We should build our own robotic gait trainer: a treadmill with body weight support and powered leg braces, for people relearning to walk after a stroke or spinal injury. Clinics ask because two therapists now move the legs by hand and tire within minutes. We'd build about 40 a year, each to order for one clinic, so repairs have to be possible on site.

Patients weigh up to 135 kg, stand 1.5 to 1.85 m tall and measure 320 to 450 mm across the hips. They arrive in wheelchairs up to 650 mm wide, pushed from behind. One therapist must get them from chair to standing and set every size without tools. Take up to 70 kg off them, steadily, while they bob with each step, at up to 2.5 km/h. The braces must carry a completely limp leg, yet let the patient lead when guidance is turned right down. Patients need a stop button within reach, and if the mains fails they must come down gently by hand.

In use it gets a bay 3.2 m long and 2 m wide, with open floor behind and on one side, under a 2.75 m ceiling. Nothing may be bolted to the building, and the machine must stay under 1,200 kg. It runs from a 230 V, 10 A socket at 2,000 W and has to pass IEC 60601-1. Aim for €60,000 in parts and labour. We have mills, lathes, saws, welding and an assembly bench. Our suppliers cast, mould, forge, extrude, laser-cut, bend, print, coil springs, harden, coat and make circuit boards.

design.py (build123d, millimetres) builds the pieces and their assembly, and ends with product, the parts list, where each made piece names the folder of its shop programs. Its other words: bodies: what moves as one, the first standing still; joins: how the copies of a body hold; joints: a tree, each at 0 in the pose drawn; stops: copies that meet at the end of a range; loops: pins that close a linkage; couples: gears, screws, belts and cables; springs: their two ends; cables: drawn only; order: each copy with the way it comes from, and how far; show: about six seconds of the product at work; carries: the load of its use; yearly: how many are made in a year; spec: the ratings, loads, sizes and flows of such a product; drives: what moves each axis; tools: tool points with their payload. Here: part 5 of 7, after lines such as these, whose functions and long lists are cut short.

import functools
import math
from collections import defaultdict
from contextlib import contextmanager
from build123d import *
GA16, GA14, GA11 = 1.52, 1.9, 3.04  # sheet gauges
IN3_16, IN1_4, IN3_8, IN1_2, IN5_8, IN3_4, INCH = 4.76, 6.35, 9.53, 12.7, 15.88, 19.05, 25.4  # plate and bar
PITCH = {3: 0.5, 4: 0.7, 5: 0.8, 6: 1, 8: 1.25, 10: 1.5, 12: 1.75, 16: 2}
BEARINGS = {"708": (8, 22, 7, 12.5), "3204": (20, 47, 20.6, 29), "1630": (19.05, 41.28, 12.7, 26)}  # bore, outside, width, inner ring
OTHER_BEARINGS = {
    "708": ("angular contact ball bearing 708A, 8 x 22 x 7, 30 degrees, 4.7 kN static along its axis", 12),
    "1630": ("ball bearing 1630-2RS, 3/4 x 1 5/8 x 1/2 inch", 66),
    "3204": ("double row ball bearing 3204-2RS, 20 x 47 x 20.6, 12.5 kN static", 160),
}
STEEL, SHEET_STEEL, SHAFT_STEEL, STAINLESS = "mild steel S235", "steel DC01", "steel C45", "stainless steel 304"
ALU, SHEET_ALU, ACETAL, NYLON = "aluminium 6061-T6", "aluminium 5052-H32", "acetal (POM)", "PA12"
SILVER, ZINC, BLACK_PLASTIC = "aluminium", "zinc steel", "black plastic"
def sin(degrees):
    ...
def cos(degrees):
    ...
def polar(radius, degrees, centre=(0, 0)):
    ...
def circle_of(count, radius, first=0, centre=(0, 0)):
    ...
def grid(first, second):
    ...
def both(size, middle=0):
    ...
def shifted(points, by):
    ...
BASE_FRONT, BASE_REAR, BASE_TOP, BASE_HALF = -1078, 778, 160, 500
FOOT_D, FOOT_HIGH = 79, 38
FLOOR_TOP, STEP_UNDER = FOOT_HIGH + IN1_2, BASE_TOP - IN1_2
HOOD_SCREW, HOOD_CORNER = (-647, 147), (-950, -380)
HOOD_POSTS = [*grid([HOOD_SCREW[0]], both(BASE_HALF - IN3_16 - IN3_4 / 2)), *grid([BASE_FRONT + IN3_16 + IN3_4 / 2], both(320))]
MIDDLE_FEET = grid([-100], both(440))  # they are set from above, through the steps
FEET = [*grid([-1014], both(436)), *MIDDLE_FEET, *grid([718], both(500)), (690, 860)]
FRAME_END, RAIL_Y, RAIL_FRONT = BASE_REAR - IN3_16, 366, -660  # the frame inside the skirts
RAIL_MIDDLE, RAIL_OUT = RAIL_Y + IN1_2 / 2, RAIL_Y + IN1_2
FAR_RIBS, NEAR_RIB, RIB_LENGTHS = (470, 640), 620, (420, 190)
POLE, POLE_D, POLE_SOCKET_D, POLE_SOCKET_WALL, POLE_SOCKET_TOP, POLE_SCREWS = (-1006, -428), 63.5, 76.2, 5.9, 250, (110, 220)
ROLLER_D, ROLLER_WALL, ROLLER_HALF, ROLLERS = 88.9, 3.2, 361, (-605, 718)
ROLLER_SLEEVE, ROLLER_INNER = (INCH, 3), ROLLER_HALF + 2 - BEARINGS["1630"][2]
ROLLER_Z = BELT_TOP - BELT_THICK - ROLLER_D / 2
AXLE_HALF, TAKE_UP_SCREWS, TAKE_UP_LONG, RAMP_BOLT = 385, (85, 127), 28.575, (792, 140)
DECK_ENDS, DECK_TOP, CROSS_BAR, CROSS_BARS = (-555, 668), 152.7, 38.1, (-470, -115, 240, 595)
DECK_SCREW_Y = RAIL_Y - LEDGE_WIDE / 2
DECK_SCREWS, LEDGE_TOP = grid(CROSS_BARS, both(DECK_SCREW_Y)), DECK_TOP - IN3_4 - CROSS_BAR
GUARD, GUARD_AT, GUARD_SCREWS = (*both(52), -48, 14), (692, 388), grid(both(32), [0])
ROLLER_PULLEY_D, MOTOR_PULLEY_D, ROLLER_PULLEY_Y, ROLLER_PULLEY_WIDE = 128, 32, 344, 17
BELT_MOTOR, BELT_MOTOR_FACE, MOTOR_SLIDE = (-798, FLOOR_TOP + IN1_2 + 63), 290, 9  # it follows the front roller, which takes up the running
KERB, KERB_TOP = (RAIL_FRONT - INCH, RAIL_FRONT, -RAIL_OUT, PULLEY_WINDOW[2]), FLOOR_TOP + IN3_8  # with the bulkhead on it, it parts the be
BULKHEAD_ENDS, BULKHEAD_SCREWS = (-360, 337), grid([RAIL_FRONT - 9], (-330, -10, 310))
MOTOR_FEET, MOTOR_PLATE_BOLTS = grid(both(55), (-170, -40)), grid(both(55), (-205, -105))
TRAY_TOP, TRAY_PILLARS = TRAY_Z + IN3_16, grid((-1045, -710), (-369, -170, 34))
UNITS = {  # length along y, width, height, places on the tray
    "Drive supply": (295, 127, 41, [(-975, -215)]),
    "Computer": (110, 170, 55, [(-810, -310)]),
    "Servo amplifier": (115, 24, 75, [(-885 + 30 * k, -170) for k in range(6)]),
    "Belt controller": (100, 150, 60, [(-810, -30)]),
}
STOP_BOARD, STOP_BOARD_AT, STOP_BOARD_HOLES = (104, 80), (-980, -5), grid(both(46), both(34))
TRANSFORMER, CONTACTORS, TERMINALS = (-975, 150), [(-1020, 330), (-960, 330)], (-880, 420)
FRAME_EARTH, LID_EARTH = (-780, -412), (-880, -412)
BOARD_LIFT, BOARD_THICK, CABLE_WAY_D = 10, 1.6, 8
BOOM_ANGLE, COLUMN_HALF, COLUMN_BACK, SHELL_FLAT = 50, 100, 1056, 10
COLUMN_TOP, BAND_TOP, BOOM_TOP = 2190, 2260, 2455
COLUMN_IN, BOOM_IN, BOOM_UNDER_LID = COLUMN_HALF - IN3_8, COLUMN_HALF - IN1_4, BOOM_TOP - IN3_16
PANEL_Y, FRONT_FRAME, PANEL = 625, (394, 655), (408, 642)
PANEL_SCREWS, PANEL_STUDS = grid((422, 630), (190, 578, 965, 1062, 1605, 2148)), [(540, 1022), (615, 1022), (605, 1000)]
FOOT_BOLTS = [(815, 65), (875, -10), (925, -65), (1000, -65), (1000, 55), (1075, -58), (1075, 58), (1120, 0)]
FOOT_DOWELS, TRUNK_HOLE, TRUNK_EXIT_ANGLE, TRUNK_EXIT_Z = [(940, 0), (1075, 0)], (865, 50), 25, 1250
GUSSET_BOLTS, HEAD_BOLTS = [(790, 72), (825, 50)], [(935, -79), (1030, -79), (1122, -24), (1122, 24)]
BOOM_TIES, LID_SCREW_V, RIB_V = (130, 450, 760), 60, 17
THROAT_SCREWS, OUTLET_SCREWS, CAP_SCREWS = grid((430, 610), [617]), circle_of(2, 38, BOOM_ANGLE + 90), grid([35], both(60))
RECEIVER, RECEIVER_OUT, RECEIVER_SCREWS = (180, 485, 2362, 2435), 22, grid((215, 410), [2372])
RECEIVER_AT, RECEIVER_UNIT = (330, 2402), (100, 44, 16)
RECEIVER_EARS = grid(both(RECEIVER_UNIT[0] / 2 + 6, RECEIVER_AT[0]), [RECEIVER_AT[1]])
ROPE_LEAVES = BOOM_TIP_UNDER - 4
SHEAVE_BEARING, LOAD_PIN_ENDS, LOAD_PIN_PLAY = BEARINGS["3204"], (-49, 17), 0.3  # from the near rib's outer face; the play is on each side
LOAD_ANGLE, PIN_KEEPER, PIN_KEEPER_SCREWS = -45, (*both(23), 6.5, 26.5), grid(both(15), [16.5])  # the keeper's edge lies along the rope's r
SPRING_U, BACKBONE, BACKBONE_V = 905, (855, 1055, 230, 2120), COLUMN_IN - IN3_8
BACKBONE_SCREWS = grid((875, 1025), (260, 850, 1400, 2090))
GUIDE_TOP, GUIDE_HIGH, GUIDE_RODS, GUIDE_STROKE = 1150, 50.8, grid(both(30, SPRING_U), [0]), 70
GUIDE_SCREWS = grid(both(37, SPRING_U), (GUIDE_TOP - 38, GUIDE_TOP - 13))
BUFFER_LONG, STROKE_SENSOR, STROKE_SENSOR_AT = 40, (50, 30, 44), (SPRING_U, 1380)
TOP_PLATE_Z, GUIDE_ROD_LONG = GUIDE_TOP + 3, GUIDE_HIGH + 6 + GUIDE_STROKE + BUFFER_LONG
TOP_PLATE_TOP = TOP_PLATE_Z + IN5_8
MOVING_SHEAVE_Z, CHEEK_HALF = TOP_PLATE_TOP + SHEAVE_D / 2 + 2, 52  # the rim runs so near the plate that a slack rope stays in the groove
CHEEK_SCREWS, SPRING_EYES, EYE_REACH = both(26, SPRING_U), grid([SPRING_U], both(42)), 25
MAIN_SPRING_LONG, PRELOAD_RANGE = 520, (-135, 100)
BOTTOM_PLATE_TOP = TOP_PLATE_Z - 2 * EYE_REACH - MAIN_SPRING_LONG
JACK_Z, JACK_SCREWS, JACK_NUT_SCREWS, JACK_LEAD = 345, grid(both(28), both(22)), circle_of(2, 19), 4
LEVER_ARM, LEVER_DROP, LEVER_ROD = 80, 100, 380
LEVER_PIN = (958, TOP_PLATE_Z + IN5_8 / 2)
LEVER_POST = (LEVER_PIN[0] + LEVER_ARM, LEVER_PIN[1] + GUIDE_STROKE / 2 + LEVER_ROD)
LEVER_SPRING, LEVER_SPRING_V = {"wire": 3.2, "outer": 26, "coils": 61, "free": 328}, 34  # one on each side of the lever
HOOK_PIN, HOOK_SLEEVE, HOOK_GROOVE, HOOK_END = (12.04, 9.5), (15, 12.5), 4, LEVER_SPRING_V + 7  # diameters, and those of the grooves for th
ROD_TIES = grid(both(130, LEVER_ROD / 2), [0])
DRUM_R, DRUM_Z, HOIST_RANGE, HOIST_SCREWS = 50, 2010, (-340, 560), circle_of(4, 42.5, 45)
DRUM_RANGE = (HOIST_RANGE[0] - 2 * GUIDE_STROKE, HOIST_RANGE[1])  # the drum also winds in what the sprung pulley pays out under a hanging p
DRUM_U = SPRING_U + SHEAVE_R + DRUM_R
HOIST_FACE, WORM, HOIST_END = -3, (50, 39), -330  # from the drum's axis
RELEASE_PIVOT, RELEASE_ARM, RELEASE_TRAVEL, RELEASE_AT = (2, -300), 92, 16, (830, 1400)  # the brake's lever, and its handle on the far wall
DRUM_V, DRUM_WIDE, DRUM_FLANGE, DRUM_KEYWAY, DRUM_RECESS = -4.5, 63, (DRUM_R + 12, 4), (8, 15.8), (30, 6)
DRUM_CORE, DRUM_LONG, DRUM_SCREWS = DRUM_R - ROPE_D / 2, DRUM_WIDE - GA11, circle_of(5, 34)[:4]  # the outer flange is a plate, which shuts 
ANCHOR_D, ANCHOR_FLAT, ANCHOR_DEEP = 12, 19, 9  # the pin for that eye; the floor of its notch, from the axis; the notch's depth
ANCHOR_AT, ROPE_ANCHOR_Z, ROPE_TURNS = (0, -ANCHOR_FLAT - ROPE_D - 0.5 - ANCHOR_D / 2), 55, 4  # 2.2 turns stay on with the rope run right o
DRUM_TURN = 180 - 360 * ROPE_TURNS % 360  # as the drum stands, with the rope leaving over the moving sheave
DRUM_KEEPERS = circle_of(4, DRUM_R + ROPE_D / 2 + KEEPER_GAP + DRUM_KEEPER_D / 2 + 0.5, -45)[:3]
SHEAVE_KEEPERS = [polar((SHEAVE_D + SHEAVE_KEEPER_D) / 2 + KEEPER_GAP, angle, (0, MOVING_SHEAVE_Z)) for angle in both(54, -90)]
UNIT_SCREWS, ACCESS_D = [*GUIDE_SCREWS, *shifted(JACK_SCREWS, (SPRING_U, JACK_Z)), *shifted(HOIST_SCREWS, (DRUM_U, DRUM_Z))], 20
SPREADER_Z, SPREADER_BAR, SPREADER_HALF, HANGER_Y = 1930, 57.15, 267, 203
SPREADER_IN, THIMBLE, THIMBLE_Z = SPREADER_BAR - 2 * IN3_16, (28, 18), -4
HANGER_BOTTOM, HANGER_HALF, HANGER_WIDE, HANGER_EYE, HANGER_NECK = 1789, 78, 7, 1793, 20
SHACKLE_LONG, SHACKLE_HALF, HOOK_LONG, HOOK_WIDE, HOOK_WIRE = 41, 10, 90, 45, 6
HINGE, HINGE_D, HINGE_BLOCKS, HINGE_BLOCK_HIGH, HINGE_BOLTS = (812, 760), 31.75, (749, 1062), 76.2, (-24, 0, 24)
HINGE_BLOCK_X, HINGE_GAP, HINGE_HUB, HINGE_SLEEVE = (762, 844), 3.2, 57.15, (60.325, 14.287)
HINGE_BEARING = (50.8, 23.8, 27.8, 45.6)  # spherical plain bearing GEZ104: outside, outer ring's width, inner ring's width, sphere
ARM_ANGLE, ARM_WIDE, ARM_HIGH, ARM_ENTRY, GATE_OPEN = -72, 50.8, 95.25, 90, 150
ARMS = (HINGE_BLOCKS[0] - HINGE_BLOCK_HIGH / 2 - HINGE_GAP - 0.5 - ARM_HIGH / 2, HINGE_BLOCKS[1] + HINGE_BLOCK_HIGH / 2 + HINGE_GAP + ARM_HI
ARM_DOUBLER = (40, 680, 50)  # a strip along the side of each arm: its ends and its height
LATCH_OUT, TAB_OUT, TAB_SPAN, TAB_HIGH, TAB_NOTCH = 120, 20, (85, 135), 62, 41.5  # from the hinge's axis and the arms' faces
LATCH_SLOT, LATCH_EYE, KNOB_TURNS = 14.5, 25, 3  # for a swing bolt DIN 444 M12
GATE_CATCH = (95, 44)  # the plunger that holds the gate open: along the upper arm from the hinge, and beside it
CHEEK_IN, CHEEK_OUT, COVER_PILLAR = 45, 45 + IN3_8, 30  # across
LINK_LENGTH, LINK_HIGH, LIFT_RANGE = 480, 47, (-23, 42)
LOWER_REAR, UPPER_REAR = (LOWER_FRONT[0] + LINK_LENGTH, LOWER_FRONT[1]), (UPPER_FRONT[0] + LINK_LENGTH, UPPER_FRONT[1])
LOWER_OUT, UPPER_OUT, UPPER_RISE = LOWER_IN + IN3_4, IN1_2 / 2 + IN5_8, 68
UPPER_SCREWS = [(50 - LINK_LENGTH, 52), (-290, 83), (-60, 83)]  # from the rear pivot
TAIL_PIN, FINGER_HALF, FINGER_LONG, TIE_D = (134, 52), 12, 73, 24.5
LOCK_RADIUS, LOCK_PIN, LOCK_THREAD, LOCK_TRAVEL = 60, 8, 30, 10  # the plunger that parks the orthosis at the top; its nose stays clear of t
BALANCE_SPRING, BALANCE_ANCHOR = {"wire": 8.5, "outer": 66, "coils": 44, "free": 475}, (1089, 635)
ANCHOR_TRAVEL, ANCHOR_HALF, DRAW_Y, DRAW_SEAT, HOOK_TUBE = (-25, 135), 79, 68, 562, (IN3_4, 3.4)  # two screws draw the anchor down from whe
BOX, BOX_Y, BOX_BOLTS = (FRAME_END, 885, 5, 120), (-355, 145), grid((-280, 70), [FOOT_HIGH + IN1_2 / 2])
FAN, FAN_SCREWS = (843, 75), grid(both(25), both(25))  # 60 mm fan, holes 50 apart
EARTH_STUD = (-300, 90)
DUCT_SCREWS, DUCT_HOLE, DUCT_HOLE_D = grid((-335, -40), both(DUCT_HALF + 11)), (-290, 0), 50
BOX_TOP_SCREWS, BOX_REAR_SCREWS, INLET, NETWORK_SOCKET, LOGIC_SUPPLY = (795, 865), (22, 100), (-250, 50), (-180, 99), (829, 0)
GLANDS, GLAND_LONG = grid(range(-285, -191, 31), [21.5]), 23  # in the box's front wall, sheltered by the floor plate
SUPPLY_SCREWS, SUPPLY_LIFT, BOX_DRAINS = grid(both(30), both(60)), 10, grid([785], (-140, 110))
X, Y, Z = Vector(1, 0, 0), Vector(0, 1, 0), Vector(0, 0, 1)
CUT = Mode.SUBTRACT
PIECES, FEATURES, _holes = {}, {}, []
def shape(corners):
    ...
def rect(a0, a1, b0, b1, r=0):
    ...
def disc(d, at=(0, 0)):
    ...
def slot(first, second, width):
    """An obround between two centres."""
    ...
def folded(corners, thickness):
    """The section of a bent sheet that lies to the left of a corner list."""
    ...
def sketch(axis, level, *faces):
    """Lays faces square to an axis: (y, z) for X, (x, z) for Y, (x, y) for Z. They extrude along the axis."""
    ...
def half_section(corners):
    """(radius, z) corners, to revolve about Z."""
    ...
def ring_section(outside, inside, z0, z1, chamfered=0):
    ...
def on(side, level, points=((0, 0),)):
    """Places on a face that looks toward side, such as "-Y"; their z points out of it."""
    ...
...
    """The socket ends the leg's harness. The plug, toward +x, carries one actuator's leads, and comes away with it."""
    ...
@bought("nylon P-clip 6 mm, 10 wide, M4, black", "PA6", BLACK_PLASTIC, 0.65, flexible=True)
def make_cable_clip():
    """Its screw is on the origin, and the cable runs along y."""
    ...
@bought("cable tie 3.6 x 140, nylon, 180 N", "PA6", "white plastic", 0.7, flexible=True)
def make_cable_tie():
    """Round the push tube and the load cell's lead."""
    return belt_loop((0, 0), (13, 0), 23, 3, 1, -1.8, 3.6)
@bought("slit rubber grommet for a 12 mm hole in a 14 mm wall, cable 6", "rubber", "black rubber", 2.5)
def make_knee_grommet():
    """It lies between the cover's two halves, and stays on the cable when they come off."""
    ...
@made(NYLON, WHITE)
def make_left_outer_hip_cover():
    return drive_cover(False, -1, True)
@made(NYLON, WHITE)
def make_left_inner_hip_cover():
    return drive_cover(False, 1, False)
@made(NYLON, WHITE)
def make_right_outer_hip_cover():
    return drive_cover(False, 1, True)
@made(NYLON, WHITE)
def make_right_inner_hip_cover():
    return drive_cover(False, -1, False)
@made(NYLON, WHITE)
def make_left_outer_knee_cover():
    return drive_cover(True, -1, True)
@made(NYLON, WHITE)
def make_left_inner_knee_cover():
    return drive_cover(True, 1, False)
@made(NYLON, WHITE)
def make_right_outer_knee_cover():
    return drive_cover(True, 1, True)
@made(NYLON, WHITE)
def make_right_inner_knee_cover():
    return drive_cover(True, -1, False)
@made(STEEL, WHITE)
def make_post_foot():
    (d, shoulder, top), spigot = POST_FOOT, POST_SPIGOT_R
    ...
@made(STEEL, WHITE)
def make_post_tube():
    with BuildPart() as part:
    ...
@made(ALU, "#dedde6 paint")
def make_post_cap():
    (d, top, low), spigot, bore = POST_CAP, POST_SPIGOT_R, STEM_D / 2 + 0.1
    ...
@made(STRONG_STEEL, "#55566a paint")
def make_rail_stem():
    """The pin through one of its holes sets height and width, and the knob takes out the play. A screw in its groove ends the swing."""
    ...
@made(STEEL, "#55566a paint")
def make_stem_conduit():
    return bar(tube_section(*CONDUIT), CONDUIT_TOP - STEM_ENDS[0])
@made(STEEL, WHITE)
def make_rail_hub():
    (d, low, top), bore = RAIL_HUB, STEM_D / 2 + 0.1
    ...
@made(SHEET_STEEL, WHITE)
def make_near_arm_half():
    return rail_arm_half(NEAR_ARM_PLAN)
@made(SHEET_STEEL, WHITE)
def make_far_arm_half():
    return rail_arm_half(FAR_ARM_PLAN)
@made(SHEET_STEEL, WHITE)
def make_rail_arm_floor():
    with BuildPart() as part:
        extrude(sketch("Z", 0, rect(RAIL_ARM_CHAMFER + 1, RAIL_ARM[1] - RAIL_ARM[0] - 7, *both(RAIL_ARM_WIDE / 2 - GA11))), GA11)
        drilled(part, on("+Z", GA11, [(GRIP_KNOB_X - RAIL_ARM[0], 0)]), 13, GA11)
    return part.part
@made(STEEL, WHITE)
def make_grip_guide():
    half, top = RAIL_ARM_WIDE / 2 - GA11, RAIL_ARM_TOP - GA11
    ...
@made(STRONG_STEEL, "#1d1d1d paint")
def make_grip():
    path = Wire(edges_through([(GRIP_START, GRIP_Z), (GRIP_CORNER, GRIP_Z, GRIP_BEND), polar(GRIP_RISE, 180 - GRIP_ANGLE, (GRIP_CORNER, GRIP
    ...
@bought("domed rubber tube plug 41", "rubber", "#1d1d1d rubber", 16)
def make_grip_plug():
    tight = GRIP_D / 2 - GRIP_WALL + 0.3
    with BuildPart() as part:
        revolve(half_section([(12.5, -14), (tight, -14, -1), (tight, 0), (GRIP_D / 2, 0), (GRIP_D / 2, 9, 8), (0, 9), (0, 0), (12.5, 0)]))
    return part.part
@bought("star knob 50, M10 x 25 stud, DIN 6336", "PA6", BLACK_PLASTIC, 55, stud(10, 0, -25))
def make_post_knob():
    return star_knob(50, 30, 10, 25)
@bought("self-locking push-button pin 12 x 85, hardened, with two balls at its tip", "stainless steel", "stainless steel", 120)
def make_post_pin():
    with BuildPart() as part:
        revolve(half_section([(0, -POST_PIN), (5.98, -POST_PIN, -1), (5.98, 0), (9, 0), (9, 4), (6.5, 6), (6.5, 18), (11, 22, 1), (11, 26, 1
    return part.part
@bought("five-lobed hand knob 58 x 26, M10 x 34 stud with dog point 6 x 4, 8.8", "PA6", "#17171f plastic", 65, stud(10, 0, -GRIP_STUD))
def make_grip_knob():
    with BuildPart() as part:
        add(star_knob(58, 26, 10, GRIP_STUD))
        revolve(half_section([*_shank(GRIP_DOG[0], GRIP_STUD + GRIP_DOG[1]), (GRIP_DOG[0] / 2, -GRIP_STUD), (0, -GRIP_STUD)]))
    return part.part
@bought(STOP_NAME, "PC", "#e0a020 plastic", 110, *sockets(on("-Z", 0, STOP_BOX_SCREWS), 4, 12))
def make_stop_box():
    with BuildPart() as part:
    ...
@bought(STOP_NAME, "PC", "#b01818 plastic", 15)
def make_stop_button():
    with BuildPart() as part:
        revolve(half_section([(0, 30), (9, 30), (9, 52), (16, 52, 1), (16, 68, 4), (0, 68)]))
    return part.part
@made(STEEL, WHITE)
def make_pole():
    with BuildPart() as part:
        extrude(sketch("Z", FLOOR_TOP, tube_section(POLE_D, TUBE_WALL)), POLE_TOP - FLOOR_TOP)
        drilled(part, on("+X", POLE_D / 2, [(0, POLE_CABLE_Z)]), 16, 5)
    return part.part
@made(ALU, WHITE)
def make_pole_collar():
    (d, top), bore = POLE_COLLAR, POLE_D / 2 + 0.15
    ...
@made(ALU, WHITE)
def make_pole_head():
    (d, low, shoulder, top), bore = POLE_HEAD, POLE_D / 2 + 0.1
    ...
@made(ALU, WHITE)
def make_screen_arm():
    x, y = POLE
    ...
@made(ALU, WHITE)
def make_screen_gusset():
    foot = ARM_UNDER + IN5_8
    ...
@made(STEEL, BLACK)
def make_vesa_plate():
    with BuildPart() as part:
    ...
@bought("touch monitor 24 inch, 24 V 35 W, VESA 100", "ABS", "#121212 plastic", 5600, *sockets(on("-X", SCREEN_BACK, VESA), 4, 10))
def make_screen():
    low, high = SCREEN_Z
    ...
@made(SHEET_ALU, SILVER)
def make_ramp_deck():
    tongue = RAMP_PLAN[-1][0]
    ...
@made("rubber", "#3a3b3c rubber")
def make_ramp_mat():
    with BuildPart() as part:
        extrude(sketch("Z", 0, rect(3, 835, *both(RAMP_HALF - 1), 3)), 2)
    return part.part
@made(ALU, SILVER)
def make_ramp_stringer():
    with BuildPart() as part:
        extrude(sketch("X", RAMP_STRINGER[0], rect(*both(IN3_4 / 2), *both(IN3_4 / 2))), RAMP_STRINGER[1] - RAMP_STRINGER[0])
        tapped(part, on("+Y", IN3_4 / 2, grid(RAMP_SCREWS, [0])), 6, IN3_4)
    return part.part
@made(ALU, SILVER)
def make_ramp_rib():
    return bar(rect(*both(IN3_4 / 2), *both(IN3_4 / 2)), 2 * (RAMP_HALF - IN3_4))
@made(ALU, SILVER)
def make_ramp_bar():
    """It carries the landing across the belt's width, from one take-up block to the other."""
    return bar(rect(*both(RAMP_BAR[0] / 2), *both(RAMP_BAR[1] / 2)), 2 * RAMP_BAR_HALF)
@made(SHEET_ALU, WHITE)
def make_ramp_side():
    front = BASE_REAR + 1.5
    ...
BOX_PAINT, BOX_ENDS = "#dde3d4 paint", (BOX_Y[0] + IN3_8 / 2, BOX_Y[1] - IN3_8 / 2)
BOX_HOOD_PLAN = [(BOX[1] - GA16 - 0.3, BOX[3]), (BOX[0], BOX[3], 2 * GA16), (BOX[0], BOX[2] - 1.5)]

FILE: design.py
BOX_TRAY_PLAN = [(BOX[0] + GA16 + 0.3, BOX[2]), (BOX[1], BOX[2], 2 * GA16), (BOX[1], BOX[3])]
SUPPLY_Z = BOX[2] + GA16 + SUPPLY_LIFT


@made(SHEET_STEEL, BOX_PAINT)
def make_box_hood():
    """Its front wall ends below the tray, so that what runs down it drips on the ground."""
    x0, _, _, z1 = BOX
    with BuildPart() as part:
        extrude(sketch("Y", BOX_Y[0], folded(BOX_HOOD_PLAN, GA16)), BOX_Y[1] - BOX_Y[0])
        extrude(sketch("X", x0, rect(BOX_Y[0] - 1, BOX_Y[0] + IN3_8 + 0.3, 0, FOOT_HIGH - 2.5)), GA16, mode=CUT)  # for the fan end's toe
        drilled(part, on("+X", x0 + GA16, GLANDS), 16.2, GA16)
        clearance(part, on("+X", x0 + GA16, BOX_BOLTS), 6, GA16)
        clearance(part, on("+Z", z1, grid(BOX_TOP_SCREWS, BOX_ENDS)), 4, GA16)
    return part.part


@made(SHEET_STEEL, BOX_PAINT)
def make_box_tray():
    _, x1, z0, _ = BOX
    with BuildPart() as part:
        extrude(sketch("Y", BOX_Y[0], folded(BOX_TRAY_PLAN, GA16)), BOX_Y[1] - BOX_Y[0])
        vents = [slot((y, 35), (y, 95), 5) for y in range(40, 121, 12)]
        extrude(sketch("X", x1 - GA16, rect(*both(24, INLET[0]), *both(13.75, INLET[1]), 1), rect(*both(8, NETWORK_SOCKET[0]), *both(7, NETWORK_SOCKET[1]), 1), *vents), GA16, mode=CUT)
        clearance(part, on("+X", x1, grid(BOX_ENDS, BOX_REAR_SCREWS) + [EARTH_STUD]), 4, GA16)
        clearance(part, on("-Z", z0, grid(BOX_TOP_SCREWS, BOX_ENDS) + shifted(SUPPLY_SCREWS, LOGIC_SUPPLY)), 4, GA16)
        drilled(part, on("-Z", z0, BOX_DRAINS), 4, GA16)
    return part.part


def box_end(fan):
    x0, x1, z0, z1 = BOX[0] + GA16, BOX[1] - GA16, BOX[2] + GA16, BOX[3] - GA16
    front = [(x0, FOOT_HIGH - 3), (x0 - 17, FOOT_HIGH - 3), (x0 - 17, z0)] if fan else [(x0, z0)]
    with BuildPart() as part:
        extrude(sketch("Y", -IN3_8 / 2, shape([(x1, z0, 2), (x1, z1), (x0, z1, 2), *front])), IN3_8)
        if fan:
            drilled(part, on("-Y", -IN3_8 / 2, [FAN]), 56, IN3_8)
            clearance(part, on("-Y", -IN3_8 / 2, shifted(FAN_SCREWS, FAN)), 4, IN3_8)
        tapped(part, on("+Z", z1, grid(BOX_TOP_SCREWS, [0])) + on("-Z", z0, grid(BOX_TOP_SCREWS, [0])) + on("+X", x1, grid([0], BOX_REAR_SCREWS)), 4, 8, blind=True)
    return part.part


@made(ALU, BOX_PAINT)
def make_fan_end():
    return box_end(True)


@made(ALU, BOX_PAINT)
def make_blank_end():
    return box_end(False)


@bought("fan 60 x 25, 24 V 2 W, corners tapped M4", "PBT-GF30", BLACK_PLASTIC, 65, *sockets(on("+Z", 0, FAN_SCREWS), 4, 25))
def make_fan():
    with BuildPart() as part:
        extrude(sketch("Z", -25, rect(-30, 30, -30, 30, 4)), 25)
        revolve(ring_section(57, 28, -25, 0), mode=CUT)
        extrude(sketch("Z", -14, *(slot(polar(12, turn), polar(27, turn + 30), 7) for turn in range(0, 360, 60))), 2)
        drilled(part, on("+Z", 0, FAN_SCREWS), 4, 25)
    return part.part


@bought("wire finger guard for a 60 mm fan", "steel", "chrome", 12)
def make_fan_guard():
    with BuildPart() as part:
        for d in (16, 30, 44, 58):
            extrude(sketch("Z", 0, tube_section(d, 1.8)), 1.6)
        extrude(sketch("Z", 0, *(slot(polar(7, turn), polar(35, turn), 1.8) for turn in range(45, 360, 90)), *(disc(8, at) for at in FAN_SCREWS)), 1.6)
        clearance(part, on("+Z", 1.6, FAN_SCREWS), 4, 1.6)
    return part.part


def snap_in(wide, high, deep, out):
    with BuildPart() as part:
        extrude(sketch("Z", 0, rect(*both(wide / 2 + 1.5), *both(high / 2 + 1.5), 2)), out)
        extrude(sketch("Z", -deep, rect(*both(wide / 2 - 0.1), *both(high / 2 - 0.1), 1)), deep)
        extrude(sketch("Y", -3, *(shape([(way * (wide / 2 - 1), -GA16), (way * (wide / 2 + 0.5), -GA16), (way * (wide / 2 - 1), -9)]) for way in (-1, 1))), 6)
        extrude(sketch("Z", out - 8, rect(-wide / 2 + 3, min(wide / 2 - 3, 3), *both(high / 2 - 3), 1)), 8, mode=CUT)
    return part.part


@bought("IEC C14 inlet with switch, fuses and mains filter, 250 V 10 A, snap-in", "PA6", BLACK_PLASTIC, 70)
def make_mains_inlet():
    return snap_in(48, 27.5, 45, 6)


@bought("RJ45 panel coupler, snap-in", "PA6", BLACK_PLASTIC, 10)
def make_network_socket():
    return snap_in(16, 14, 28, 8)


@bought("enclosed power supply 230 V to 24 V 150 W, 6.5 A, medical grade, short-circuit proof", "aluminium", SILVER, 480, *sockets(on("-Z", 0, SUPPLY_SCREWS), 4, 8))
def make_logic_supply():
    with BuildPart() as part:
        extrude(sketch("Z", 0, rect(-42, 42, -80, 80, 2)), 38)
        drilled(part, on("-Z", 0, SUPPLY_SCREWS), 4, 8)
    return part.part


@bought("hexagon standoff M4 x 10, male and female", "brass", "brass", 3, stud(4, 0, -6), *sockets(on("+Z", SUPPLY_LIFT), 4, 7))
def make_supply_pillar():
    return standoff(7, SUPPLY_LIFT, 4, 6)


@bought("nylon dome gland M16 x 1.5 with sealing ring, for cable 4.5 to 10 mm, IP68", "PA6", "#c9c9c4 plastic", 6, stud(16, 0, -7, 1.5))
def make_cable_gland():
    with BuildPart() as part:
        revolve(half_section([*_shank(16, 7), (8, 0), (8, 6.5), (9, 6.5), (9, GLAND_LONG, 3), (0, GLAND_LONG)]))
        extrude(sketch("Z", 0, shape(circle_of(6, 11))), 5.5)
        extrude(sketch("Z", 6.5, shape(circle_of(6, 11))), 8)
        drilled(part, on("+Z", GLAND_LONG), 10, GLAND_LONG + 7)
    return part.part


@bought("gland locknut M16 x 1.5, nylon", "PA6", "#c9c9c4 plastic", 1.5, *sockets(on("+Z", 5), 16, 5, 1.5))
def make_gland_nut():
    return nut(16, 22, 5)


@bought("toothed lock washer DIN 6798 A M4", "spring steel", ZINC, 0.15)
def make_toothed_washer():
    return sleeve(8, 4.3, 0.5)


@_piece({"bought": "ISO4032 M4"})
def make_earth_nut():
    return nut(4, 7, 3.2)


# ======== Places, bodies, joins and the order of assembly, written down as the product is put together
PLACES, BODIES = defaultdict(list), defaultdict(list, frame=[])
JOINS, JOINTS, STOPS, LOOPS, COUPLES, SPRINGS, DRIVES, TOOLS, CABLES = [], [], [], [], [], [], [], [], []
ORDER = []
_now = {"frame": Location(), "body": "frame", "steps": ORDER}
STANDARDS = {"Cap": "ISO4762", "Button": "ISO7380", "Sunk": "ISO10642", "Set": "ISO4026", "Hex": "ISO4017"}


@contextmanager
def within(frame=Location(), body=None):
    """What is put inside is placed in that frame, and belongs to that body."""
    before = dict(_now)
    _now.update(frame=before["frame"] * frame, body=body or before["body"])
    yield
    _now.update(frame=before["frame"], body=before["body"])


def here(*spot):
    return [round(v, 3) for v in (_now["frame"] * Pos(*spot)).position]


def toward(way):
    return [round(v, 5) for v in (Location((0, 0, 0), _now["frame"].orientation) * Pos(way)).position]


def step(copies, way=Z, travel=300, **words):
    """way: where the copies come from, or a list of moves from their place outward."""
    motion = {"path": [toward(move) for move in way]} if isinstance(way, list) else {"from": toward(way), "travel": travel}
    _now["steps"].append({"put": list(copies), **({} if "in_place" in words else motion), **words})


@contextmanager
def group(name, way=Z, travel=300):
    """What is put inside is built aside, and then goes in as one."""
    outer, steps = _now["steps"], []
    _now["steps"] = steps
    yield
    _now["steps"] = outer
    steps[0] = {"put": steps[0]["put"]}
    outer.append({"group": name, "steps": steps})
    step(["@" + name], way, travel)


def add_copies(name, places=Location(), body=None, **joins):
    copies = []
    for place in places if isinstance(places, list) else [places]:
        PLACES[name].append(_now["frame"] * place)
        copies.append(f"{name}-{len(PLACES[name])}")
        BODIES[body or _now["body"]].append(copies[-1])
        JOINS.extend([copies[-1], other, kind] for kind, others in joins.items() for other in others)
    return copies


def put(name, places=Location(), way=Z, travel=300, body=None, **joins):
    """Copies of a piece, with their step and their joins, such as weld=[copies]."""
    copies = add_copies(name, places, body, **joins)
    step(copies, way, travel)
    return copies


def push(name, places, travel=40, body=None, **joins):
    """Copies that go in along their own axis, from +z."""
    return [copy for place in places for copy in put(name, place, axis_of(place), travel, body, **joins)]

def screws(kind, d, length, places, body=None, then=None):
    """Steel screws go in with medium thread locker. then: the further way out, where the room over their heads is shut in."""
    name = f"{kind} screw M{d}x{length}"
    PIECES[name] = {"bought": f"{STANDARDS[kind]} M{d}x{length}", "finish": ZINC}
    return put(name, places, [axis_of(places[0]) * (length + 2), *then] if then else axis_of(places[0]), length + 2, body)


def dowel(d, length, place, press):
    """place: its outer end."""
    PIECES[f"Dowel {d}x{length}"] = {"bought": f"ISO2338 {d}x{length}", "finish": "steel"}
    return put(f"Dowel {d}x{length}", place * Pos(0, 0, -length), axis_of(place), length + 2, press=press)


def inserts(d, length, places, press):
    PIECES[f"Insert M{d}x{length}"] = {"bought": f"INSERT M{d}x{length}"}
    return put(f"Insert M{d}x{length}", places, axis_of(places[0]), length + 2, press=press)


def grommet(d, length, places, press, travel=30):
    PIECES[f"Grommet {d}x{length}"] = {"bought": f"push-in rubber grommet for a {d} mm hole, {length} long", "material": "rubber", "finish": "black rubber", "grams": round(d * length / 120 + 0.3, 1)}
    return push(f"Grommet {d}x{length}", places, travel, press=press)


def bearing(size, place, seat, inner_body):
    """place: its outer face. The outer ring is pressed into seat; the inner one slides on to its shaft."""
    name, grams = OTHER_BEARINGS.get(size, (f"BEARING {size}", 0))
    for ring, share in (("Outer", 0.7), ("Inner", 0.3)):
        PIECES[f"{ring} ring {size}"] = {"bought": name, **({"material": "bearing steel", "finish": "steel", "grams": round(share * grams, 1)} if grams else {})}
    at = place * Pos(0, 0, -BEARINGS[size][2])
    step(add_copies(f"Outer ring {size}", at, press=seat) + add_copies(f"Inner ring {size}", at, inner_body), axis_of(place), 40)


def joint(name, kind, carrier, moves, at, axis, travel=None, **words):
    JOINTS.append({"name": name, "type": kind, "on": carrier, "moves": moves, "at": here(*at), "axis": toward(axis), **({"range": list(travel)} if travel else {}), **words})


def stops(name, *ends):
    STOPS.extend({"joint": name, "at": at, "between": [first[0], second[0]]} for at, first, second in ends)


def spring(name, start, end, way):
    """A tension spring from (body, point) to (body, point), with its hooks in the frame's XZ plane."""
    along = (Vector(end[1]) - Vector(start[1])).normalized()
    copy = put(name, Location(Plane(start[1], x_dir=Y.cross(along), z_dir=along)), way, 150, "frame")
    SPRINGS.append({"copy": copy[0], "from": [start[0], here(*start[1])], "to": [end[0], here(*end[1])]})


def run(body, *points):
    """Corners of a cable on one body, in the present frame."""
    return [(body, Vector(here(*point))) for point in points]


def coiled(radius, long, turns):
    """Corners of a coiled lead along z, which stretches to three times its length."""
    return [(*polar(radius * math.sqrt(2), 90 * k + 45), long * k / (4 * turns)) for k in range(4 * turns + 1)]


def cable(d, *runs, finish="dark grey rubber", radius=None):
    """Straight from corner to corner, with each corner rounded."""
    bodies, spots = zip(*(corner for corners in runs for corner in corners))
    legs = [b - a for a, b in zip(spots, spots[1:])]
    reach = [0, *((radius or 4 * d) * math.tan(math.radians(a.get_angle(b)) / 2) for a, b in zip(legs, legs[1:])), 0]
    share = [min(1, 0.999 * leg.length / (a + b or 1)) for leg, a, b in zip(legs, reach, reach[1:])]
    marks = [(bodies[0], spots[0], legs[0])]
    for k in range(1, len(legs)):
        back = reach[k] * min(share[k - 1], share[k])
        marks += [(bodies[k], spots[k] - legs[k - 1].normalized() * back, legs[k - 1]), (bodies[k], spots[k] + legs[k].normalized() * back, legs[k])]
    marks.append((bodies[-1], spots[-1], legs[-1]))
    marks = [mark for k, mark in enumerate(marks) if k == 0 or (mark[1] - marks[k - 1][1]).length > 0.5]
    CABLES.append({"d": d, "finish": finish, "through": [[body, [round(v, 2) for v in spot], [round(v, 4) for v in way.normalized()]] for body, spot, way in marks]})


# ---- Base frame, MIG welded
floor = put("Floor plate")
rails = put("Frame rail", [Pos(0, y) for y in both(RAIL_MIDDLE)], weld=floor)
for rail, y in zip(rails, both(DECK_SCREW_Y)):
    put("Deck ledge", Pos(0, y), weld=[rail])
put("Pulley shield", way=-Z, travel=20, weld=floor)
put("Kerb", weld=floor)
far_ribs = put("Column rib", [Pos(x, RAIL_OUT) for x in FAR_RIBS], weld=floor)
near_rib = put("Post rib", Pos(NEAR_RIB, -RAIL_OUT) * Rot(0, 0, 180), weld=floor)
put("Hood post", [Pos(*at) for at in HOOD_POSTS], weld=floor)
pole_socket = put("Pole socket", Pos(*POLE), weld=floor)
near_step = put("Near step", weld=[rails[0], *near_rib])
far_step = put("Far step", weld=[rails[1], *far_ribs])
front_skirt = put("Front skirt", way=-X, weld=floor)
near_skirt = put("Near skirt", way=Z, weld=floor + near_step)
put("Far skirt", way=Z, weld=floor + far_step)
put("Hood back", weld=near_step + far_step)
put("Hood corner", weld=front_skirt + near_skirt)
screws("Button", 8, 16, on("-Y", -BASE_HALF, [HOOD_SCREW]))
screws("Button", 8, 16, on("+Y", BASE_HALF, [HOOD_SCREW]))
put("Levelling foot", [Pos(*at) for at in FEET], -Z, 30)
for tread, at in zip((near_step, far_step), MIDDLE_FEET):
    push("Access plug", on("+Z", BASE_TOP, [at]), 15, press=tread)
with within(DUCT_FRAME):
    grommet(DUCT_HOLE_D, 12, on("-Z", FOOT_HIGH, [DUCT_HOLE]), floor)
    put("Cable duct", way=-Z, travel=30)
    screws("Button", 5, 10, on("-Z", FOOT_HIGH - GA14, DUCT_SCREWS))

# ---- Treadmill
put("Cross bar", [Pos(x, 0, LEDGE_TOP + CROSS_BAR / 2) for x in CROSS_BARS])
put("Deck", way=X, travel=1400)
screws("Sunk", 6, 70, on("+Z", DECK_TOP, DECK_SCREWS))
tubes = {}
for name, x, out, end in (("front roller", ROLLERS[0], -1, RAIL_FRONT), ("rear roller", ROLLERS[1], 1, FRAME_END)):
    with within(Pos(x, 0, ROLLER_Z), name), group(name, [X * 110 * out, Z * 300]):
        tubes[name] = put("Roller tube", on("+Y", -ROLLER_HALF))
        hubs = push("Roller hub", on("-Y", -ROLLER_HALF) + on("+Y", ROLLER_HALF), weld=tubes[name])  # TIG
        if out < 0:
            with within(on("+Y", ROLLER_PULLEY_Y)[0]):
                roller_pulley = put("Roller pulley", travel=40)
                for place in pulley_screws(ROLLER_D / 2 + 16):
                    screws("Set", 6, 16, [place])
        put("Roller sleeve", on("+Y", -ROLLER_INNER), Y, 2 * ROLLER_HALF, "frame")
        for sign, hub in zip((-1, 1), hubs):
            bearing("1630", on(face_of(sign), sign * (ROLLER_HALF + 2))[0], [hub], "frame")
        put("Roller axle", way=Y, travel=800, body="frame")
        push("Roller spacer", on("+Y", ROLLER_HALF + 2) + on("-Y", -ROLLER_HALF - 2), body="frame")
    joint(name, "hinge", "frame", name, (x, 0, ROLLER_Z), Y)
    put("Take up block", [Pos(end, y) * Rot(0, 0, 90 - 90 * out) for y in both(RAIL_MIDDLE)], X * out, 20)
    screws("Cap", 6, 40, on(face_of(out, "X"), end + out * TAKE_UP_LONG, grid(both(RAIL_MIDDLE), TAKE_UP_SCREWS)))
    screws("Hex", 8, 100, on(face_of(out, "X"), end + out * TAKE_UP_LONG, grid(both(RAIL_MIDDLE), [ROLLER_Z])), then=[X * out * 10, Z * 300])
running_belt = add_copies("Running belt")
step(running_belt, in_place="wound")  # it is endless: it is laid in first, and bars, deck and rollers are passed through it
for sign in (-1, 1):
    with within(Pos(GUARD_AT[0], sign * GUARD_AT[1]) * Rot(0, 0, 90 - 90 * sign)):
        put("Roller guard", travel=20)
        screws("Sunk", 4, 10, on("+Z", BASE_TOP + GA11, GUARD_SCREWS))
with within(Pos(BELT_MOTOR[0], BELT_MOTOR_FACE)):
    put("Motor plate", Pos(0, 0, FLOOR_TOP))
    screws("Cap", 8, 25, on("+Z", FLOOR_TOP + IN1_2, MOTOR_PLATE_BOLTS))
    with within(Pos(0, 0, BELT_MOTOR[1]) * Rot(90, 0, 0) * Rot(0, 180, 0)), group("belt motor", Y):
        belt_motor = add_copies("Belt motor") + add_copies("Belt motor shaft", body="belt motor")
        step(belt_motor)
        flywheel = put("Flywheel", travel=80, body="belt motor")
        screws("Set", 8, 12, on("+X", 8.5 + 12, [(0, 45)]), "belt motor")
    screws("Cap", 8, 16, on("+Z", FLOOR_TOP + IN1_2 + 6, MOTOR_FEET))
    joint("belt motor", "hinge", "frame", "belt motor", (0, 0, BELT_MOTOR[1]), Y)
drive_belt = add_copies("Drive belt")
step(drive_belt, in_place="wound")  # it is endless: it goes in with the front roller, and the motor is slid back to tension it
put("Bulkhead")
screws("Button", 5, 10, on("+Z", KERB_TOP + GA14, BULKHEAD_SCREWS))
COUPLES += [{"follows": "belt motor", "drive": "front roller", "between": flywheel + roller_pulley, "belt": drive_belt[0]},
            {"follows": "rear roller", "drive": "front roller", "between": tubes["rear roller"] + tubes["front roller"], "belt": running_belt[0]}]
DRIVES.append({"joint": "front roller", "by": belt_motor, "rated": 14, "peak": 20, "speed": 1125})  # 3.6 N m x 4; the peak puts 330 N on the ribbed belt; 3.2 km/h

# ---- Electrics under the hood
put("Tray pillar", on("+Z", FLOOR_TOP, TRAY_PILLARS), travel=12)
put("Tray")
screws("Button", 5, 12, on("+Z", TRAY_TOP, TRAY_PILLARS))
for name, (long, _, _, places) in UNITS.items():
    put(name, on("+Z", TRAY_TOP, places))
    screws("Cap", 4, 8, on("+Z", TRAY_TOP + 2, [ear for at in places for ear in unit_ears(long, at)]))
with within(Pos(*STOP_BOARD_AT, TRAY_TOP)):
    put("Board pillar", on("+Z", 0, STOP_BOARD_HOLES), travel=10)
    put("Stop board", Pos(0, 0, BOARD_LIFT))
    screws("Button", 3, 6, on("+Z", BOARD_LIFT + BOARD_THICK, STOP_BOARD_HOLES))
put("Transformer", Pos(*TRANSFORMER, FLOOR_TOP))
screws("Cap", 8, 100, on("+Z", FLOOR_TOP + 90, [TRANSFORMER]))
put("Contactor", on("+Z", FLOOR_TOP, CONTACTORS))
put("Terminal block", on("+Z", FLOOR_TOP, [TERMINALS]))
screws("Cap", 4, 10, on("+Z", FLOOR_TOP + 2, [ear for at in [*CONTACTORS, TERMINALS] for ear in unit_ears(60, at)]))
push("Toothed washer", on("+Z", FLOOR_TOP, [FRAME_EARTH]), 20)
screws("Button", 4, 8, on("+Z", FLOOR_TOP + 0.5, [FRAME_EARTH]))


def sheave(name, at, carrier, spacer):
    """A rope sheave on its ball bearing, between two cheeks."""
    half = SHEAVE_BEARING[2] / 2
    with within(Pos(at[0], 0, at[1])):
        with group(name, Z, 120):
            with within(body=name):
                wheel = put("Sheave", on("+Y", 0))
                bearing("3204", on("+Y", half)[0], wheel, carrier)
                push("Circlip", on("+Y", half + 0.05), 10, snap=wheel)
            push(spacer, on("+Y", half) + on("-Y", -half))
        joint(name, "hinge", carrier, name, (0, 0, 0), Y)


def bolted_sheave(name, at, carrier, wall):
    sheave(name, at, carrier, "Sheave spacer")
    screws("Hex", 12, 60 if wall < IN3_8 else 70, on("-Y", -RIB_V - wall, [at]))
    push("Axle nut", on("+Y", RIB_V + wall, [at]), 20)


# ---- Column, MIG welded
for place in on("+Z", BASE_TOP + 12, FOOT_DOWELS):
    dowel(12, 24, COLUMN_FRAME * place, far_step)
with group("column"):
    with within(COLUMN_FRAME):
        flange = put("Foot flange")
        back = put("Column back", way=X, weld=flange)
        head = put("Head flange", weld=back)
        far_wall = put("Far wall", way=Y, weld=flange + back)
        gusset = put("Head gusset", weld=far_wall)
        near_wall = put("Near wall", way=-Y, weld=flange + back + head)
    put("Front frame", way=-Y, weld=flange + gusset + far_wall + near_wall)

# ---- Weight support
with within(COLUMN_FRAME):
    for place in on("+Z", BASE_TOP + IN3_4, FOOT_BOLTS):  # through the lower window
        screws("Cap", 10, 30, [place], then=[Z * 150, Vector(860, 30) - Vector(place.position.X, place.position.Y), Vector(-sin(BOOM_ANGLE), -cos(BOOM_ANGLE)) * 200])
    with group("weight support", Z, 2100):
        backbone = put("Backbone")
        with group("guide", -Y, 200):
            block = put("Guide block")
            upper_bushes = push("Bush 16", on("+Z", GUIDE_TOP, GUIDE_RODS), press=block)
            lower_bushes = push("Bush 16", on("-Z", GUIDE_TOP - GUIDE_HIGH, GUIDE_RODS), press=block)
            with within(body="sprung plate"):
                with group("sprung plate", Z, 150):
                    top_plate = put("Top plate")
                    guide_rods = put("Spring guide rod", on("-Z", TOP_PLATE_Z, GUIDE_RODS), -Z, 30)
                    screws("Sunk", 8, 30, on("+Z", TOP_PLATE_TOP, GUIDE_RODS))
                    sides = [Pos(SPRING_U, 0) * Rot(0, 0, turn) for turn in (0, 180)]
                    put("Sheave cheek", [side * Pos(0, RIB_V + IN3_8 / 2) for side in sides])
                    screws("Sunk", 5, 25, on("-Z", TOP_PLATE_Z, grid(CHEEK_SCREWS, both(RIB_V + IN3_8 / 2))))
                    put("Eye bolt", on("-Z", TOP_PLATE_Z, SPRING_EYES), -Z, 20)
                    bolted_sheave("moving sheave", (SPRING_U, MOVING_SHEAVE_Z), "sprung plate", IN3_8)
                    for side in sides:
                        with within(side):
                            put("Sheave keeper", on("+Y", -RIB_V, SHEAVE_KEEPERS[:1]), -X, 30)
                            screws("Sunk", 5, 50, on("+Y", RIB_V + IN3_8, SHEAVE_KEEPERS[:1]))
                buffers = [put("Fall buffer", on("+Z", TOP_PLATE_Z - GUIDE_ROD_LONG, [at]), -Z, 50, press=[rod])[0] for at, rod in zip(GUIDE_RODS, guide_rods)]
                put("Stop bar", Pos(0, 0, TOP_PLATE_Z - GUIDE_ROD_LONG - IN3_8), -Z, 30)
                screws("Cap", 8, 20, on("-Z", TOP_PLATE_Z - GUIDE_ROD_LONG - IN3_8, GUIDE_RODS))
        screws("Sunk", 8, 25, on("+Y", COLUMN_IN, GUIDE_SCREWS))
        with group("knee lever", X, 150):
            with within(in_plane(LEVER_PIVOT, LEVER_TILT), "knee lever"):
                lever = put("Knee lever")
                push("Bush 8", on("+Y", IN3_8 / 2, [(-LEVER_ARM, 0)]), press=lever)
                push("Hook pin", on("+Y", 0, [(0, -LEVER_DROP)]), 50, press=lever)
                dowel(10, 32, on("+Y", 16)[0], lever)
            with within(in_plane(LEVER_PIVOT, heading(LEVER_PIVOT, LEVER_POST)), "lever rod"):
                for sign, end in ((1, Location()), (-1, Pos(LEVER_ROD, 0) * Rot(0, 0, 180))):
                    with within(end * Pos(0, ROD_V)), group(f"lever rod {face_of(sign)}", Y, 30):
                        push("Bush 10", on("-Y", 0, [(0, 0), (LEVER_ROD, 0)]), press=put("Lever rod"))
                    if sign > 0:
                        put("Rod spacer", on("+Y", -ROD_V, ROD_TIES), -Y, 30)
                for sign, tie in zip((1, -1), ROD_TIES):
                    screws("Sunk", 6, 30, on(face_of(sign), sign * (ROD_V + IN3_8), [tie]))
            push("Lever post", on("+Y", 0, [LEVER_POST]), 60)
            push("Hook sleeve", on("-Y", 0, [LEVER_POST]))
            push("Post washer", on("-Y", -HOOK_END, [LEVER_POST]), 10)
            screws("Cap", 6, 12, on("-Y", -HOOK_END - 1.6, [LEVER_POST]))
        screws("Sunk", 8, 25, on("+Y", COLUMN_IN, [LEVER_POST]))
        with within(body="sprung plate"):
            dowel(8, 40, on("-Y", -20, [LEVER_PIN])[0], top_plate)
        put("Stroke sensor", on("-Y", BACKBONE_V, [STROKE_SENSOR_AT]), -Y, 200)
        screws("Cap", 4, 10, on("-Y", BACKBONE_V - 2, unit_ears(STROKE_SENSOR[0], STROKE_SENSOR_AT)))
        for u, v in SPRING_EYES:
            spring("Main spring", ("bottom plate", (u, v, BOTTOM_PLATE_TOP + EYE_REACH)), ("sprung plate", (u, v, TOP_PLATE_Z - EYE_REACH)), -Z)
        with group("set-point drive", [Z * -120, Y * -200]):
            with within(Pos(SPRING_U, 0, JACK_Z)):
                jack = add_copies("Jack gearbox") + add_copies("Jack screw", body="jack screw")
            with within(body="bottom plate"):
                step(jack)
                bottom_plate = put("Bottom plate")
                jack_nut = put("Jack nut", Pos(SPRING_U, 0, BOTTOM_PLATE_TOP))
                screws("Cap", 5, 20, on("+Z", BOTTOM_PLATE_TOP + 6, shifted(JACK_NUT_SCREWS, (SPRING_U, 0))))
                put("Eye bolt", on("+Z", BOTTOM_PLATE_TOP, SPRING_EYES), Z, 20)
        screws("Sunk", 8, 20, on("+Y", COLUMN_IN, shifted(JACK_SCREWS, (SPRING_U, JACK_Z))))
        with within(Pos(DRUM_U, 0, DRUM_Z)):
            hoist = add_copies("Hoist motor") + add_copies("Hoist shaft", on("-Y", DRUM_V)[0] * Rot(0, 0, DRUM_TURN), "drum")
            brake_lever = add_copies("Brake lever", Pos(RELEASE_PIVOT[0], WORM[1], RELEASE_PIVOT[1]), "brake lever")
            step(hoist + brake_lever, -Y)
            screws("Sunk", 8, 20, on("+Y", COLUMN_IN, HOIST_SCREWS))
            with within(on("-Y", DRUM_V)[0] * Rot(0, 0, DRUM_TURN), "drum"):
                drum = put("Rope drum", travel=90)
                put("End cap", Pos(0, 0, DRUM_WIDE - DRUM_RECESS[1]), travel=40)
                screws("Sunk", 8, 20, on("+Z", DRUM_WIDE))
                dowel(ANCHOR_D, 28, on("+Z", DRUM_LONG, [ANCHOR_AT])[0], drum)
                put("Drum flange", travel=20)
                screws("Sunk", 4, 12, on("+Z", DRUM_WIDE, DRUM_SCREWS))
            with within(on("-Y", DRUM_V)[0], "frame"):
                for at in DRUM_KEEPERS:
                    put("Drum keeper", Pos(*at), Vector(*at).normalized(), 30)
                screws("Sunk", 6, 70, on("+Z", DRUM_LONG - 1, DRUM_KEEPERS))
        for v in both(LEVER_SPRING_V):
            spring("Lever spring", *((body, (u, v, z)) for body, (u, z) in zip(("knee lever", "frame"), LEVER_HOOKS)), X)
    screws("Sunk", 8, 18, on("+Y", COLUMN_HALF, BACKBONE_SCREWS))
    put("Access plug", on("+Y", COLUMN_HALF, UNIT_SCREWS), Y, 15, press=far_wall)
    release = add_copies("Release bush", on("+Y", COLUMN_HALF, [RELEASE_AT])) + add_copies("Release knob", on("+Y", COLUMN_HALF, [RELEASE_AT]), "release knob")
    step(release, Y, 40)
    release_turn = round(math.degrees(RELEASE_TRAVEL / RELEASE_ARM))
    joint("emergency lowering", "slide", "frame", "release knob", (RELEASE_AT[0], COLUMN_HALF, RELEASE_AT[1]), Y, (0, RELEASE_TRAVEL), holds_by="hand")
    joint("brake lever", "hinge", "frame", "brake lever", (DRUM_U + RELEASE_PIVOT[0], WORM[1], DRUM_Z + RELEASE_PIVOT[1]), -Y, (0, release_turn))
    COUPLES.append({"follows": "brake lever", "drive": "emergency lowering", "ratio": release_turn / RELEASE_TRAVEL, "cable": True})
    joint("unloading", "slide", "frame", "sprung plate", (SPRING_U, 0, TOP_PLATE_Z), Z, (0, GUIDE_STROKE), holds_by="load")
    stops("unloading", (0, top_plate, upper_bushes), (GUIDE_STROKE, buffers, lower_bushes))
    joint("knee lever", "hinge", "sprung plate", "knee lever", (LEVER_PIN[0], 0, LEVER_PIN[1]), Y)
    joint("lever rod", "hinge", "frame", "lever rod", (LEVER_POST[0], ROD_V + 4, LEVER_POST[1]), Y)
    LOOPS.append({"between": ["lever rod", "knee lever"], "at": here(LEVER_PIVOT[0], ROD_V + 4, LEVER_PIVOT[1]), "axis": toward(Y)})
    joint("set-point", "slide", "frame", "bottom plate", (SPRING_U, 0, BOTTOM_PLATE_TOP), Z, PRELOAD_RANGE)
    stops("set-point", *((end, bottom_plate, backbone) for end in PRELOAD_RANGE))
    joint("jack screw", "hinge", "frame", "jack screw", (SPRING_U, 0, JACK_Z), Z)
    COUPLES.append({"follows": "jack screw", "drive": "set-point", "ratio": -360 / JACK_LEAD, "between": [jack[1], jack_nut[0]], "unit": True})
    DRIVES.append({"joint": "set-point", "by": jack, "rated": 2500, "peak": 3000, "speed": 6, "brake": False})  # worm and screw lock themselves
    joint("drum", "hinge", "frame", "drum", (DRUM_U, 40, DRUM_Z), -Y, [round(math.degrees(rope / DRUM_R), 1) for rope in DRUM_RANGE], after={"unloading": GUIDE_STROKE})
    put("Extension band")
    grommet(24, 12, on_back(TRUNK_EXIT_ANGLE, [TRUNK_EXIT_Z]), back)
put("Service panel", way=-Y, travel=60)
screws("Button", 5, 10, on("-Y", PANEL_Y - GA14, PANEL_SCREWS + PANEL_STUDS))

# ---- Boom, MIG welded
with group("boom"):
    with within(COLUMN_FRAME):
        flange = put("Boom flange")
        tail = put("Boom tail", way=X, weld=flange)
        sides = put("Near boom side", way=-Y, weld=flange + tail) + put("Far boom side", way=Y, weld=flange + tail)
        put("Boom nose", way=-X, weld=sides)
    put("Boom floor", BOOM_FLOOR_FRAME, weld=sides)
    with within(COLUMN_FRAME):
        with group("boom ribs"):
            ribs = put("Boom rib", [Pos(0, v) for v in both(RIB_V + IN1_4 / 2)])
            ties = put("Boom tie", [Pos(u, 0) for u in BOOM_TIES], weld=ribs)
        JOINS += [[tie, side, "weld"] for tie in ties for side in sides]
        put("Receiver", on("-Y", -COLUMN_HALF, [RECEIVER_AT])[0] * Rot(0, 0, 90), -Y, 30)
        screws("Button", 4, 8, on("-Y", -COLUMN_HALF - 2, RECEIVER_EARS))
        with group("receiver", -Y, 40):
            inserts(4, 8, on("+Y", -COLUMN_HALF, RECEIVER_SCREWS), put("Receiver housing"))
        screws("Cap", 4, 12, on("+Y", -BOOM_IN, RECEIVER_SCREWS))
    with group("throat", -Z, 80):
        inserts(4, 8, [BOOM_FLOOR_FRAME * place for place in on("+Z", -0.02, THROAT_SCREWS)], put("Throat"))
    with within(BOOM_FLOOR_FRAME):
        put("Rope outlet", way=-Z, travel=30)
        screws("Cap", 4, 12, on("+Z", IN1_4, THROAT_SCREWS))
        screws("Cap", 4, 16, on("+Z", IN1_4, OUTLET_SCREWS))
with within(COLUMN_FRAME):
    screws("Cap", 10, 110, on("+Z", BAND_TOP + IN3_4, HEAD_BOLTS + GUSSET_BOLTS))
    sheave("tip sheave", BOOM_SHEAVES[0], "frame", "Pin spacer")
    with within(load_pin_frame(-RIB_V - IN1_4)):
        upward = Vector(*polar(100, 90 - LOAD_ANGLE))
        put("Load pin", way=[Z * (1 - LOAD_PIN_ENDS[0]), upward])
        put("Pin keeper", way=[Y * 8, upward])
        screws("Hex", 6, 10, on("+Z", IN3_16, PIN_KEEPER_SCREWS), then=[upward])
    bolted_sheave("head sheave", BOOM_SHEAVES[1], "frame", IN1_4)
    put("Boom lid")
    screws("Sunk", 5, 12, on("+Z", BOOM_TOP, grid(BOOM_TIES, both(LID_SCREW_V))))
    put("Boom cap")
    screws("Sunk", 4, 10, on("+Z", BOOM_TOP + IN3_16, CAP_SCREWS))

# ---- Spreader and rope
with within(body="spreader"), group("spreader", -X):
    spreader = put("Spreader bar", Pos(0, 0, SPREADER_Z))
    put("Hanger", [Pos(0, y) for y in both(HANGER_Y)], -Z, 50, weld=spreader)
    grommet(24, 6, on("+Z", SPREADER_Z + SPREADER_BAR / 2), spreader)
    put("Rope thimble", on("+X", 0, [(0, SPREADER_Z + THIMBLE_Z)]), -Y, SPREADER_HALF + 20)
    for sign in (-1, 1):
        screws("Sunk", 6, 16, on(face_of(sign, "X"), sign * SPREADER_BAR / 2, [(0, SPREADER_Z + THIMBLE_Z)]))
    push("Spreader plug", on("+Y", SPREADER_HALF, [(0, SPREADER_Z)]) + on("-Y", -SPREADER_HALF, [(0, SPREADER_Z)]), press=spreader)
    for k, (x, y) in enumerate(grid(both(HANGER_HALF), both(HANGER_Y))):
        with within(Pos(x, y, HANGER_EYE)):
            with group(f"hook {k + 1}", -Z, 30):
                shackle = put("Shackle", on("+X", 0))
                put("Snap hook", on("-Y", 0, [(0, HOOK_WIRE + 0.02 - SHACKLE_LONG)]), [Z * 58, Y * 40], linked=shackle)
            screws("Button", 6, 30, on("-Y", -SHACKLE_HALF - 4))
joint("hoist", "cord", "frame", "spreader", (0, 0, ROPE_LEAVES), -Z, HOIST_RANGE)
# The drum winds past the bar's range only as far as the sprung pulley is drawn up: the computer sums the encoder and the stroke sensor, and stops the bar under the boom.
COUPLES.append({"follows": "hoist", "drive": "drum", "ratio": round(math.radians(DRUM_R), 4), "drum": drum[0]})
DRIVES.append({"joint": "drum", "by": hoist, "rated": 100, "peak": 200, "speed": 60, "brake": True})  # 2000 N and 52 mm/s at the rope
TOOLS.append({"on": spreader[0], "at": [0, 0, SPREADER_Z], "payload_kg": 135})


def axle(name, at, half, body):
    """A link's axle, with a cap on each end."""
    put(name, on("+Y", -half, [at]), -Y, 2 * half + 5, body)
    for sign in (-1, 1):
        push("End cap", on(face_of(sign), sign * half, [at]), 10, body)
        screws("Sunk", 8, 20, on(face_of(sign), sign * (half + 6), [at]), body)


# ---- Gate
blocks, swing_bolts = [], []
for name, z, out in zip(("lower", "upper"), HINGE_BLOCKS, (-1, 1)):
    with within(Pos(0, 0, z)):
        with group(name + " hinge block", [Z * 5, X * 60]):
            blocks += put("Hinge block")
            place = Pos(*HINGE, out * (HINGE_BLOCK_HIGH / 2 + HINGE_GAP - HINGE_BEARING[2] / 2))
            step(add_copies("Hinge race", place, press=blocks[-1:]) + add_copies("Hinge ball", place, "gate"), Z * out, 40)
            swing_bolts += put("Swing bolt", on("+X", HINGE[0], [(LATCH_AT[1], 0)]), X, 40, name + " latch")
            dowel(12, 60, on("+Z", HINGE_BLOCK_HIGH / 2, [LATCH_AT])[0], blocks[-1:])
        screws("Cap", 10, 60, on("+X", HINGE_BOLT_SEAT, grid([BACK_CENTRE[1]], HINGE_BOLTS)))
        if z == HINGE_BLOCKS[0]:
            put("Hinge sleeve", Pos(*HINGE, HINGE_BLOCK_HIGH / 2), travel=20)
with within(body="gate"):
    with group("gate frame", X, 90):
        far_cheek = put("Far cheek")
        with within(ARM_FRAME):
            arms = put("Gate arm", [Pos(0, 0, z) for z in ARMS], -X, 30, weld=far_cheek)
            for arm, z, inward in zip(arms, ARMS, (1, -1)):
                put("Arm hub", Pos(0, 0, z), -X, 30, weld=[arm])
                put("Arm doubler", Pos(0, 0, z + inward * ((ARM_HIGH - ARM_DOUBLER[2]) / 2 - 6)), -Y, 20, weld=[arm])
            put("Catch plate", Pos(0, 0, ARMS[1]), Y, 20, weld=arms[1:])
        put("Draw seat", Pos(BALANCE_ANCHOR[0], 0, DRAW_SEAT), -Y, 50, weld=far_cheek)
        tabs = []
        for arm, z, up in zip(arms, ARMS, (1, -1)):
            tabs += put("Lock tab", Pos(HINGE[0] + TAB_OUT + IN1_2 / 2, HINGE[1], z + up * ARM_HIGH / 2) * Rot(0, 90 - 90 * up, 0), Z * up, 20, weld=[arm])
    put("Hinge shaft", Pos(*HINGE), Z, 620)
    screws("Cap", 10, 30, [ARM_FRAME * place for place in on("+Y", HINGE_HUB / 2, grid([0], ARMS))])
    grommet(24, 6, [ARM_FRAME * place for place in on("+Z", ARMS[1] + ARM_HIGH / 2, [(ARM_ENTRY, 0)])], arms[1:])
    catch = ARM_FRAME * on("+Z", ARMS[1] - ARM_HIGH / 2 + LOCK_THREAD, [GATE_CATCH])[0]
    step(add_copies("Lift lock body", catch) + add_copies("Lift lock knob", catch, "gate catch"), Z, 80)  # the same plunger as the lift's
    put("Tie bar", on("+Y", -CHEEK_IN, GATE_TIES), -Y, 30)
    with group("stop tie", -Y, 30):
        lift_buffer = put("Lift buffer", on("+Y", -30, [LIFT_STOP]), Y, 90, press=put("Stop tie", on("+Y", 0, [LIFT_STOP])))
    put("Near cheek", way=-Y, travel=45)
    for sign in (-1, 1):
        screws("Cap", 8, 25, on(face_of(sign), sign * CHEEK_OUT, GATE_TIES))
        push("End cap", on(face_of(sign), sign * CHEEK_OUT, [LIFT_STOP]), 10)
        screws("Sunk", 8, 20, on(face_of(sign), sign * (CHEEK_OUT + 6), [LIFT_STOP]))
LOOSENED, UNLATCHED = ({f"{name} {word}": value for name in ("lower", "upper")} for word, value in (("lock", 360 * KNOB_TURNS), ("latch", LATCH_OPEN)))
for name, z, block, tab, bolt in zip(("lower", "upper"), HINGE_BLOCKS, blocks, tabs, swing_bolts):
    lock = push("Locking knob", on("+X", HINGE[0] + TAB_OUT + IN1_2, [(LATCH_AT[1], z)]), 25, name + " lock")
    joint(name + " latch", "hinge", "frame", name + " latch", (*LATCH_AT, z), -Z, (0, LATCH_OPEN), after=LOOSENED, holds_by=[lock[0], tab])
    stops(name + " latch", (0, [bolt], [tab]), (LATCH_OPEN, [bolt], [block]))
    joint(name + " lock", "screw", name + " latch", name + " lock", (HINGE_BLOCK_X[1], LATCH_AT[1], z), X, (0, 3600), pitch=PITCH[12], comes_out=True)
# Parked, the orthosis is locked at the top and the folded legs hang in their straps; they then clear the near handrail at every leg length
PARKED = {**LOOSENED, **UNLATCHED, "lift": LIFT_RANGE[1], "left hip": -24, "right hip": -24, "left knee": 80, "right knee": 80}
joint("gate", "hinge", "frame", "gate", (*HINGE, HINGE_BLOCKS[1]), Z, (0, GATE_OPEN), after=PARKED, holds_by=[lock[0], tabs[1]])
stops("gate", *((end, tabs[1:], blocks[1:]) for end in (0, GATE_OPEN)))
joint("gate catch", "slide", "gate", "gate catch", catch.position, -Z, (0, LOCK_TRAVEL), after={**PARKED, "gate": GATE_OPEN})

# ---- Parallelogram
with within(Pos(UPPER_REAR[0], 0, UPPER_REAR[1]), "upper link"), group("upper link", Z, 200):
    far_link = put("Far upper link")
    put("Upper link core", way=-Y, travel=30)
    upper_link = put("Near upper link", way=-Y, travel=30)
    screws("Sunk", 6, 40, on("-Y", -UPPER_OUT, UPPER_SCREWS))
    for sign, cheek in ((-1, upper_link), (1, far_link)):
        push("Link bush", on(face_of(sign), sign * UPPER_OUT, [(0, 0), (-LINK_LENGTH, 0)]), press=cheek)
    put("Tail tube", on("+Y", -IN1_2 / 2, [TAIL_PIN]), X, 100)
    screws("Cap", 12, 60, on("-Y", -UPPER_OUT, [TAIL_PIN]))
    push("Axle nut", on("+Y", UPPER_OUT, [TAIL_PIN]), 20)
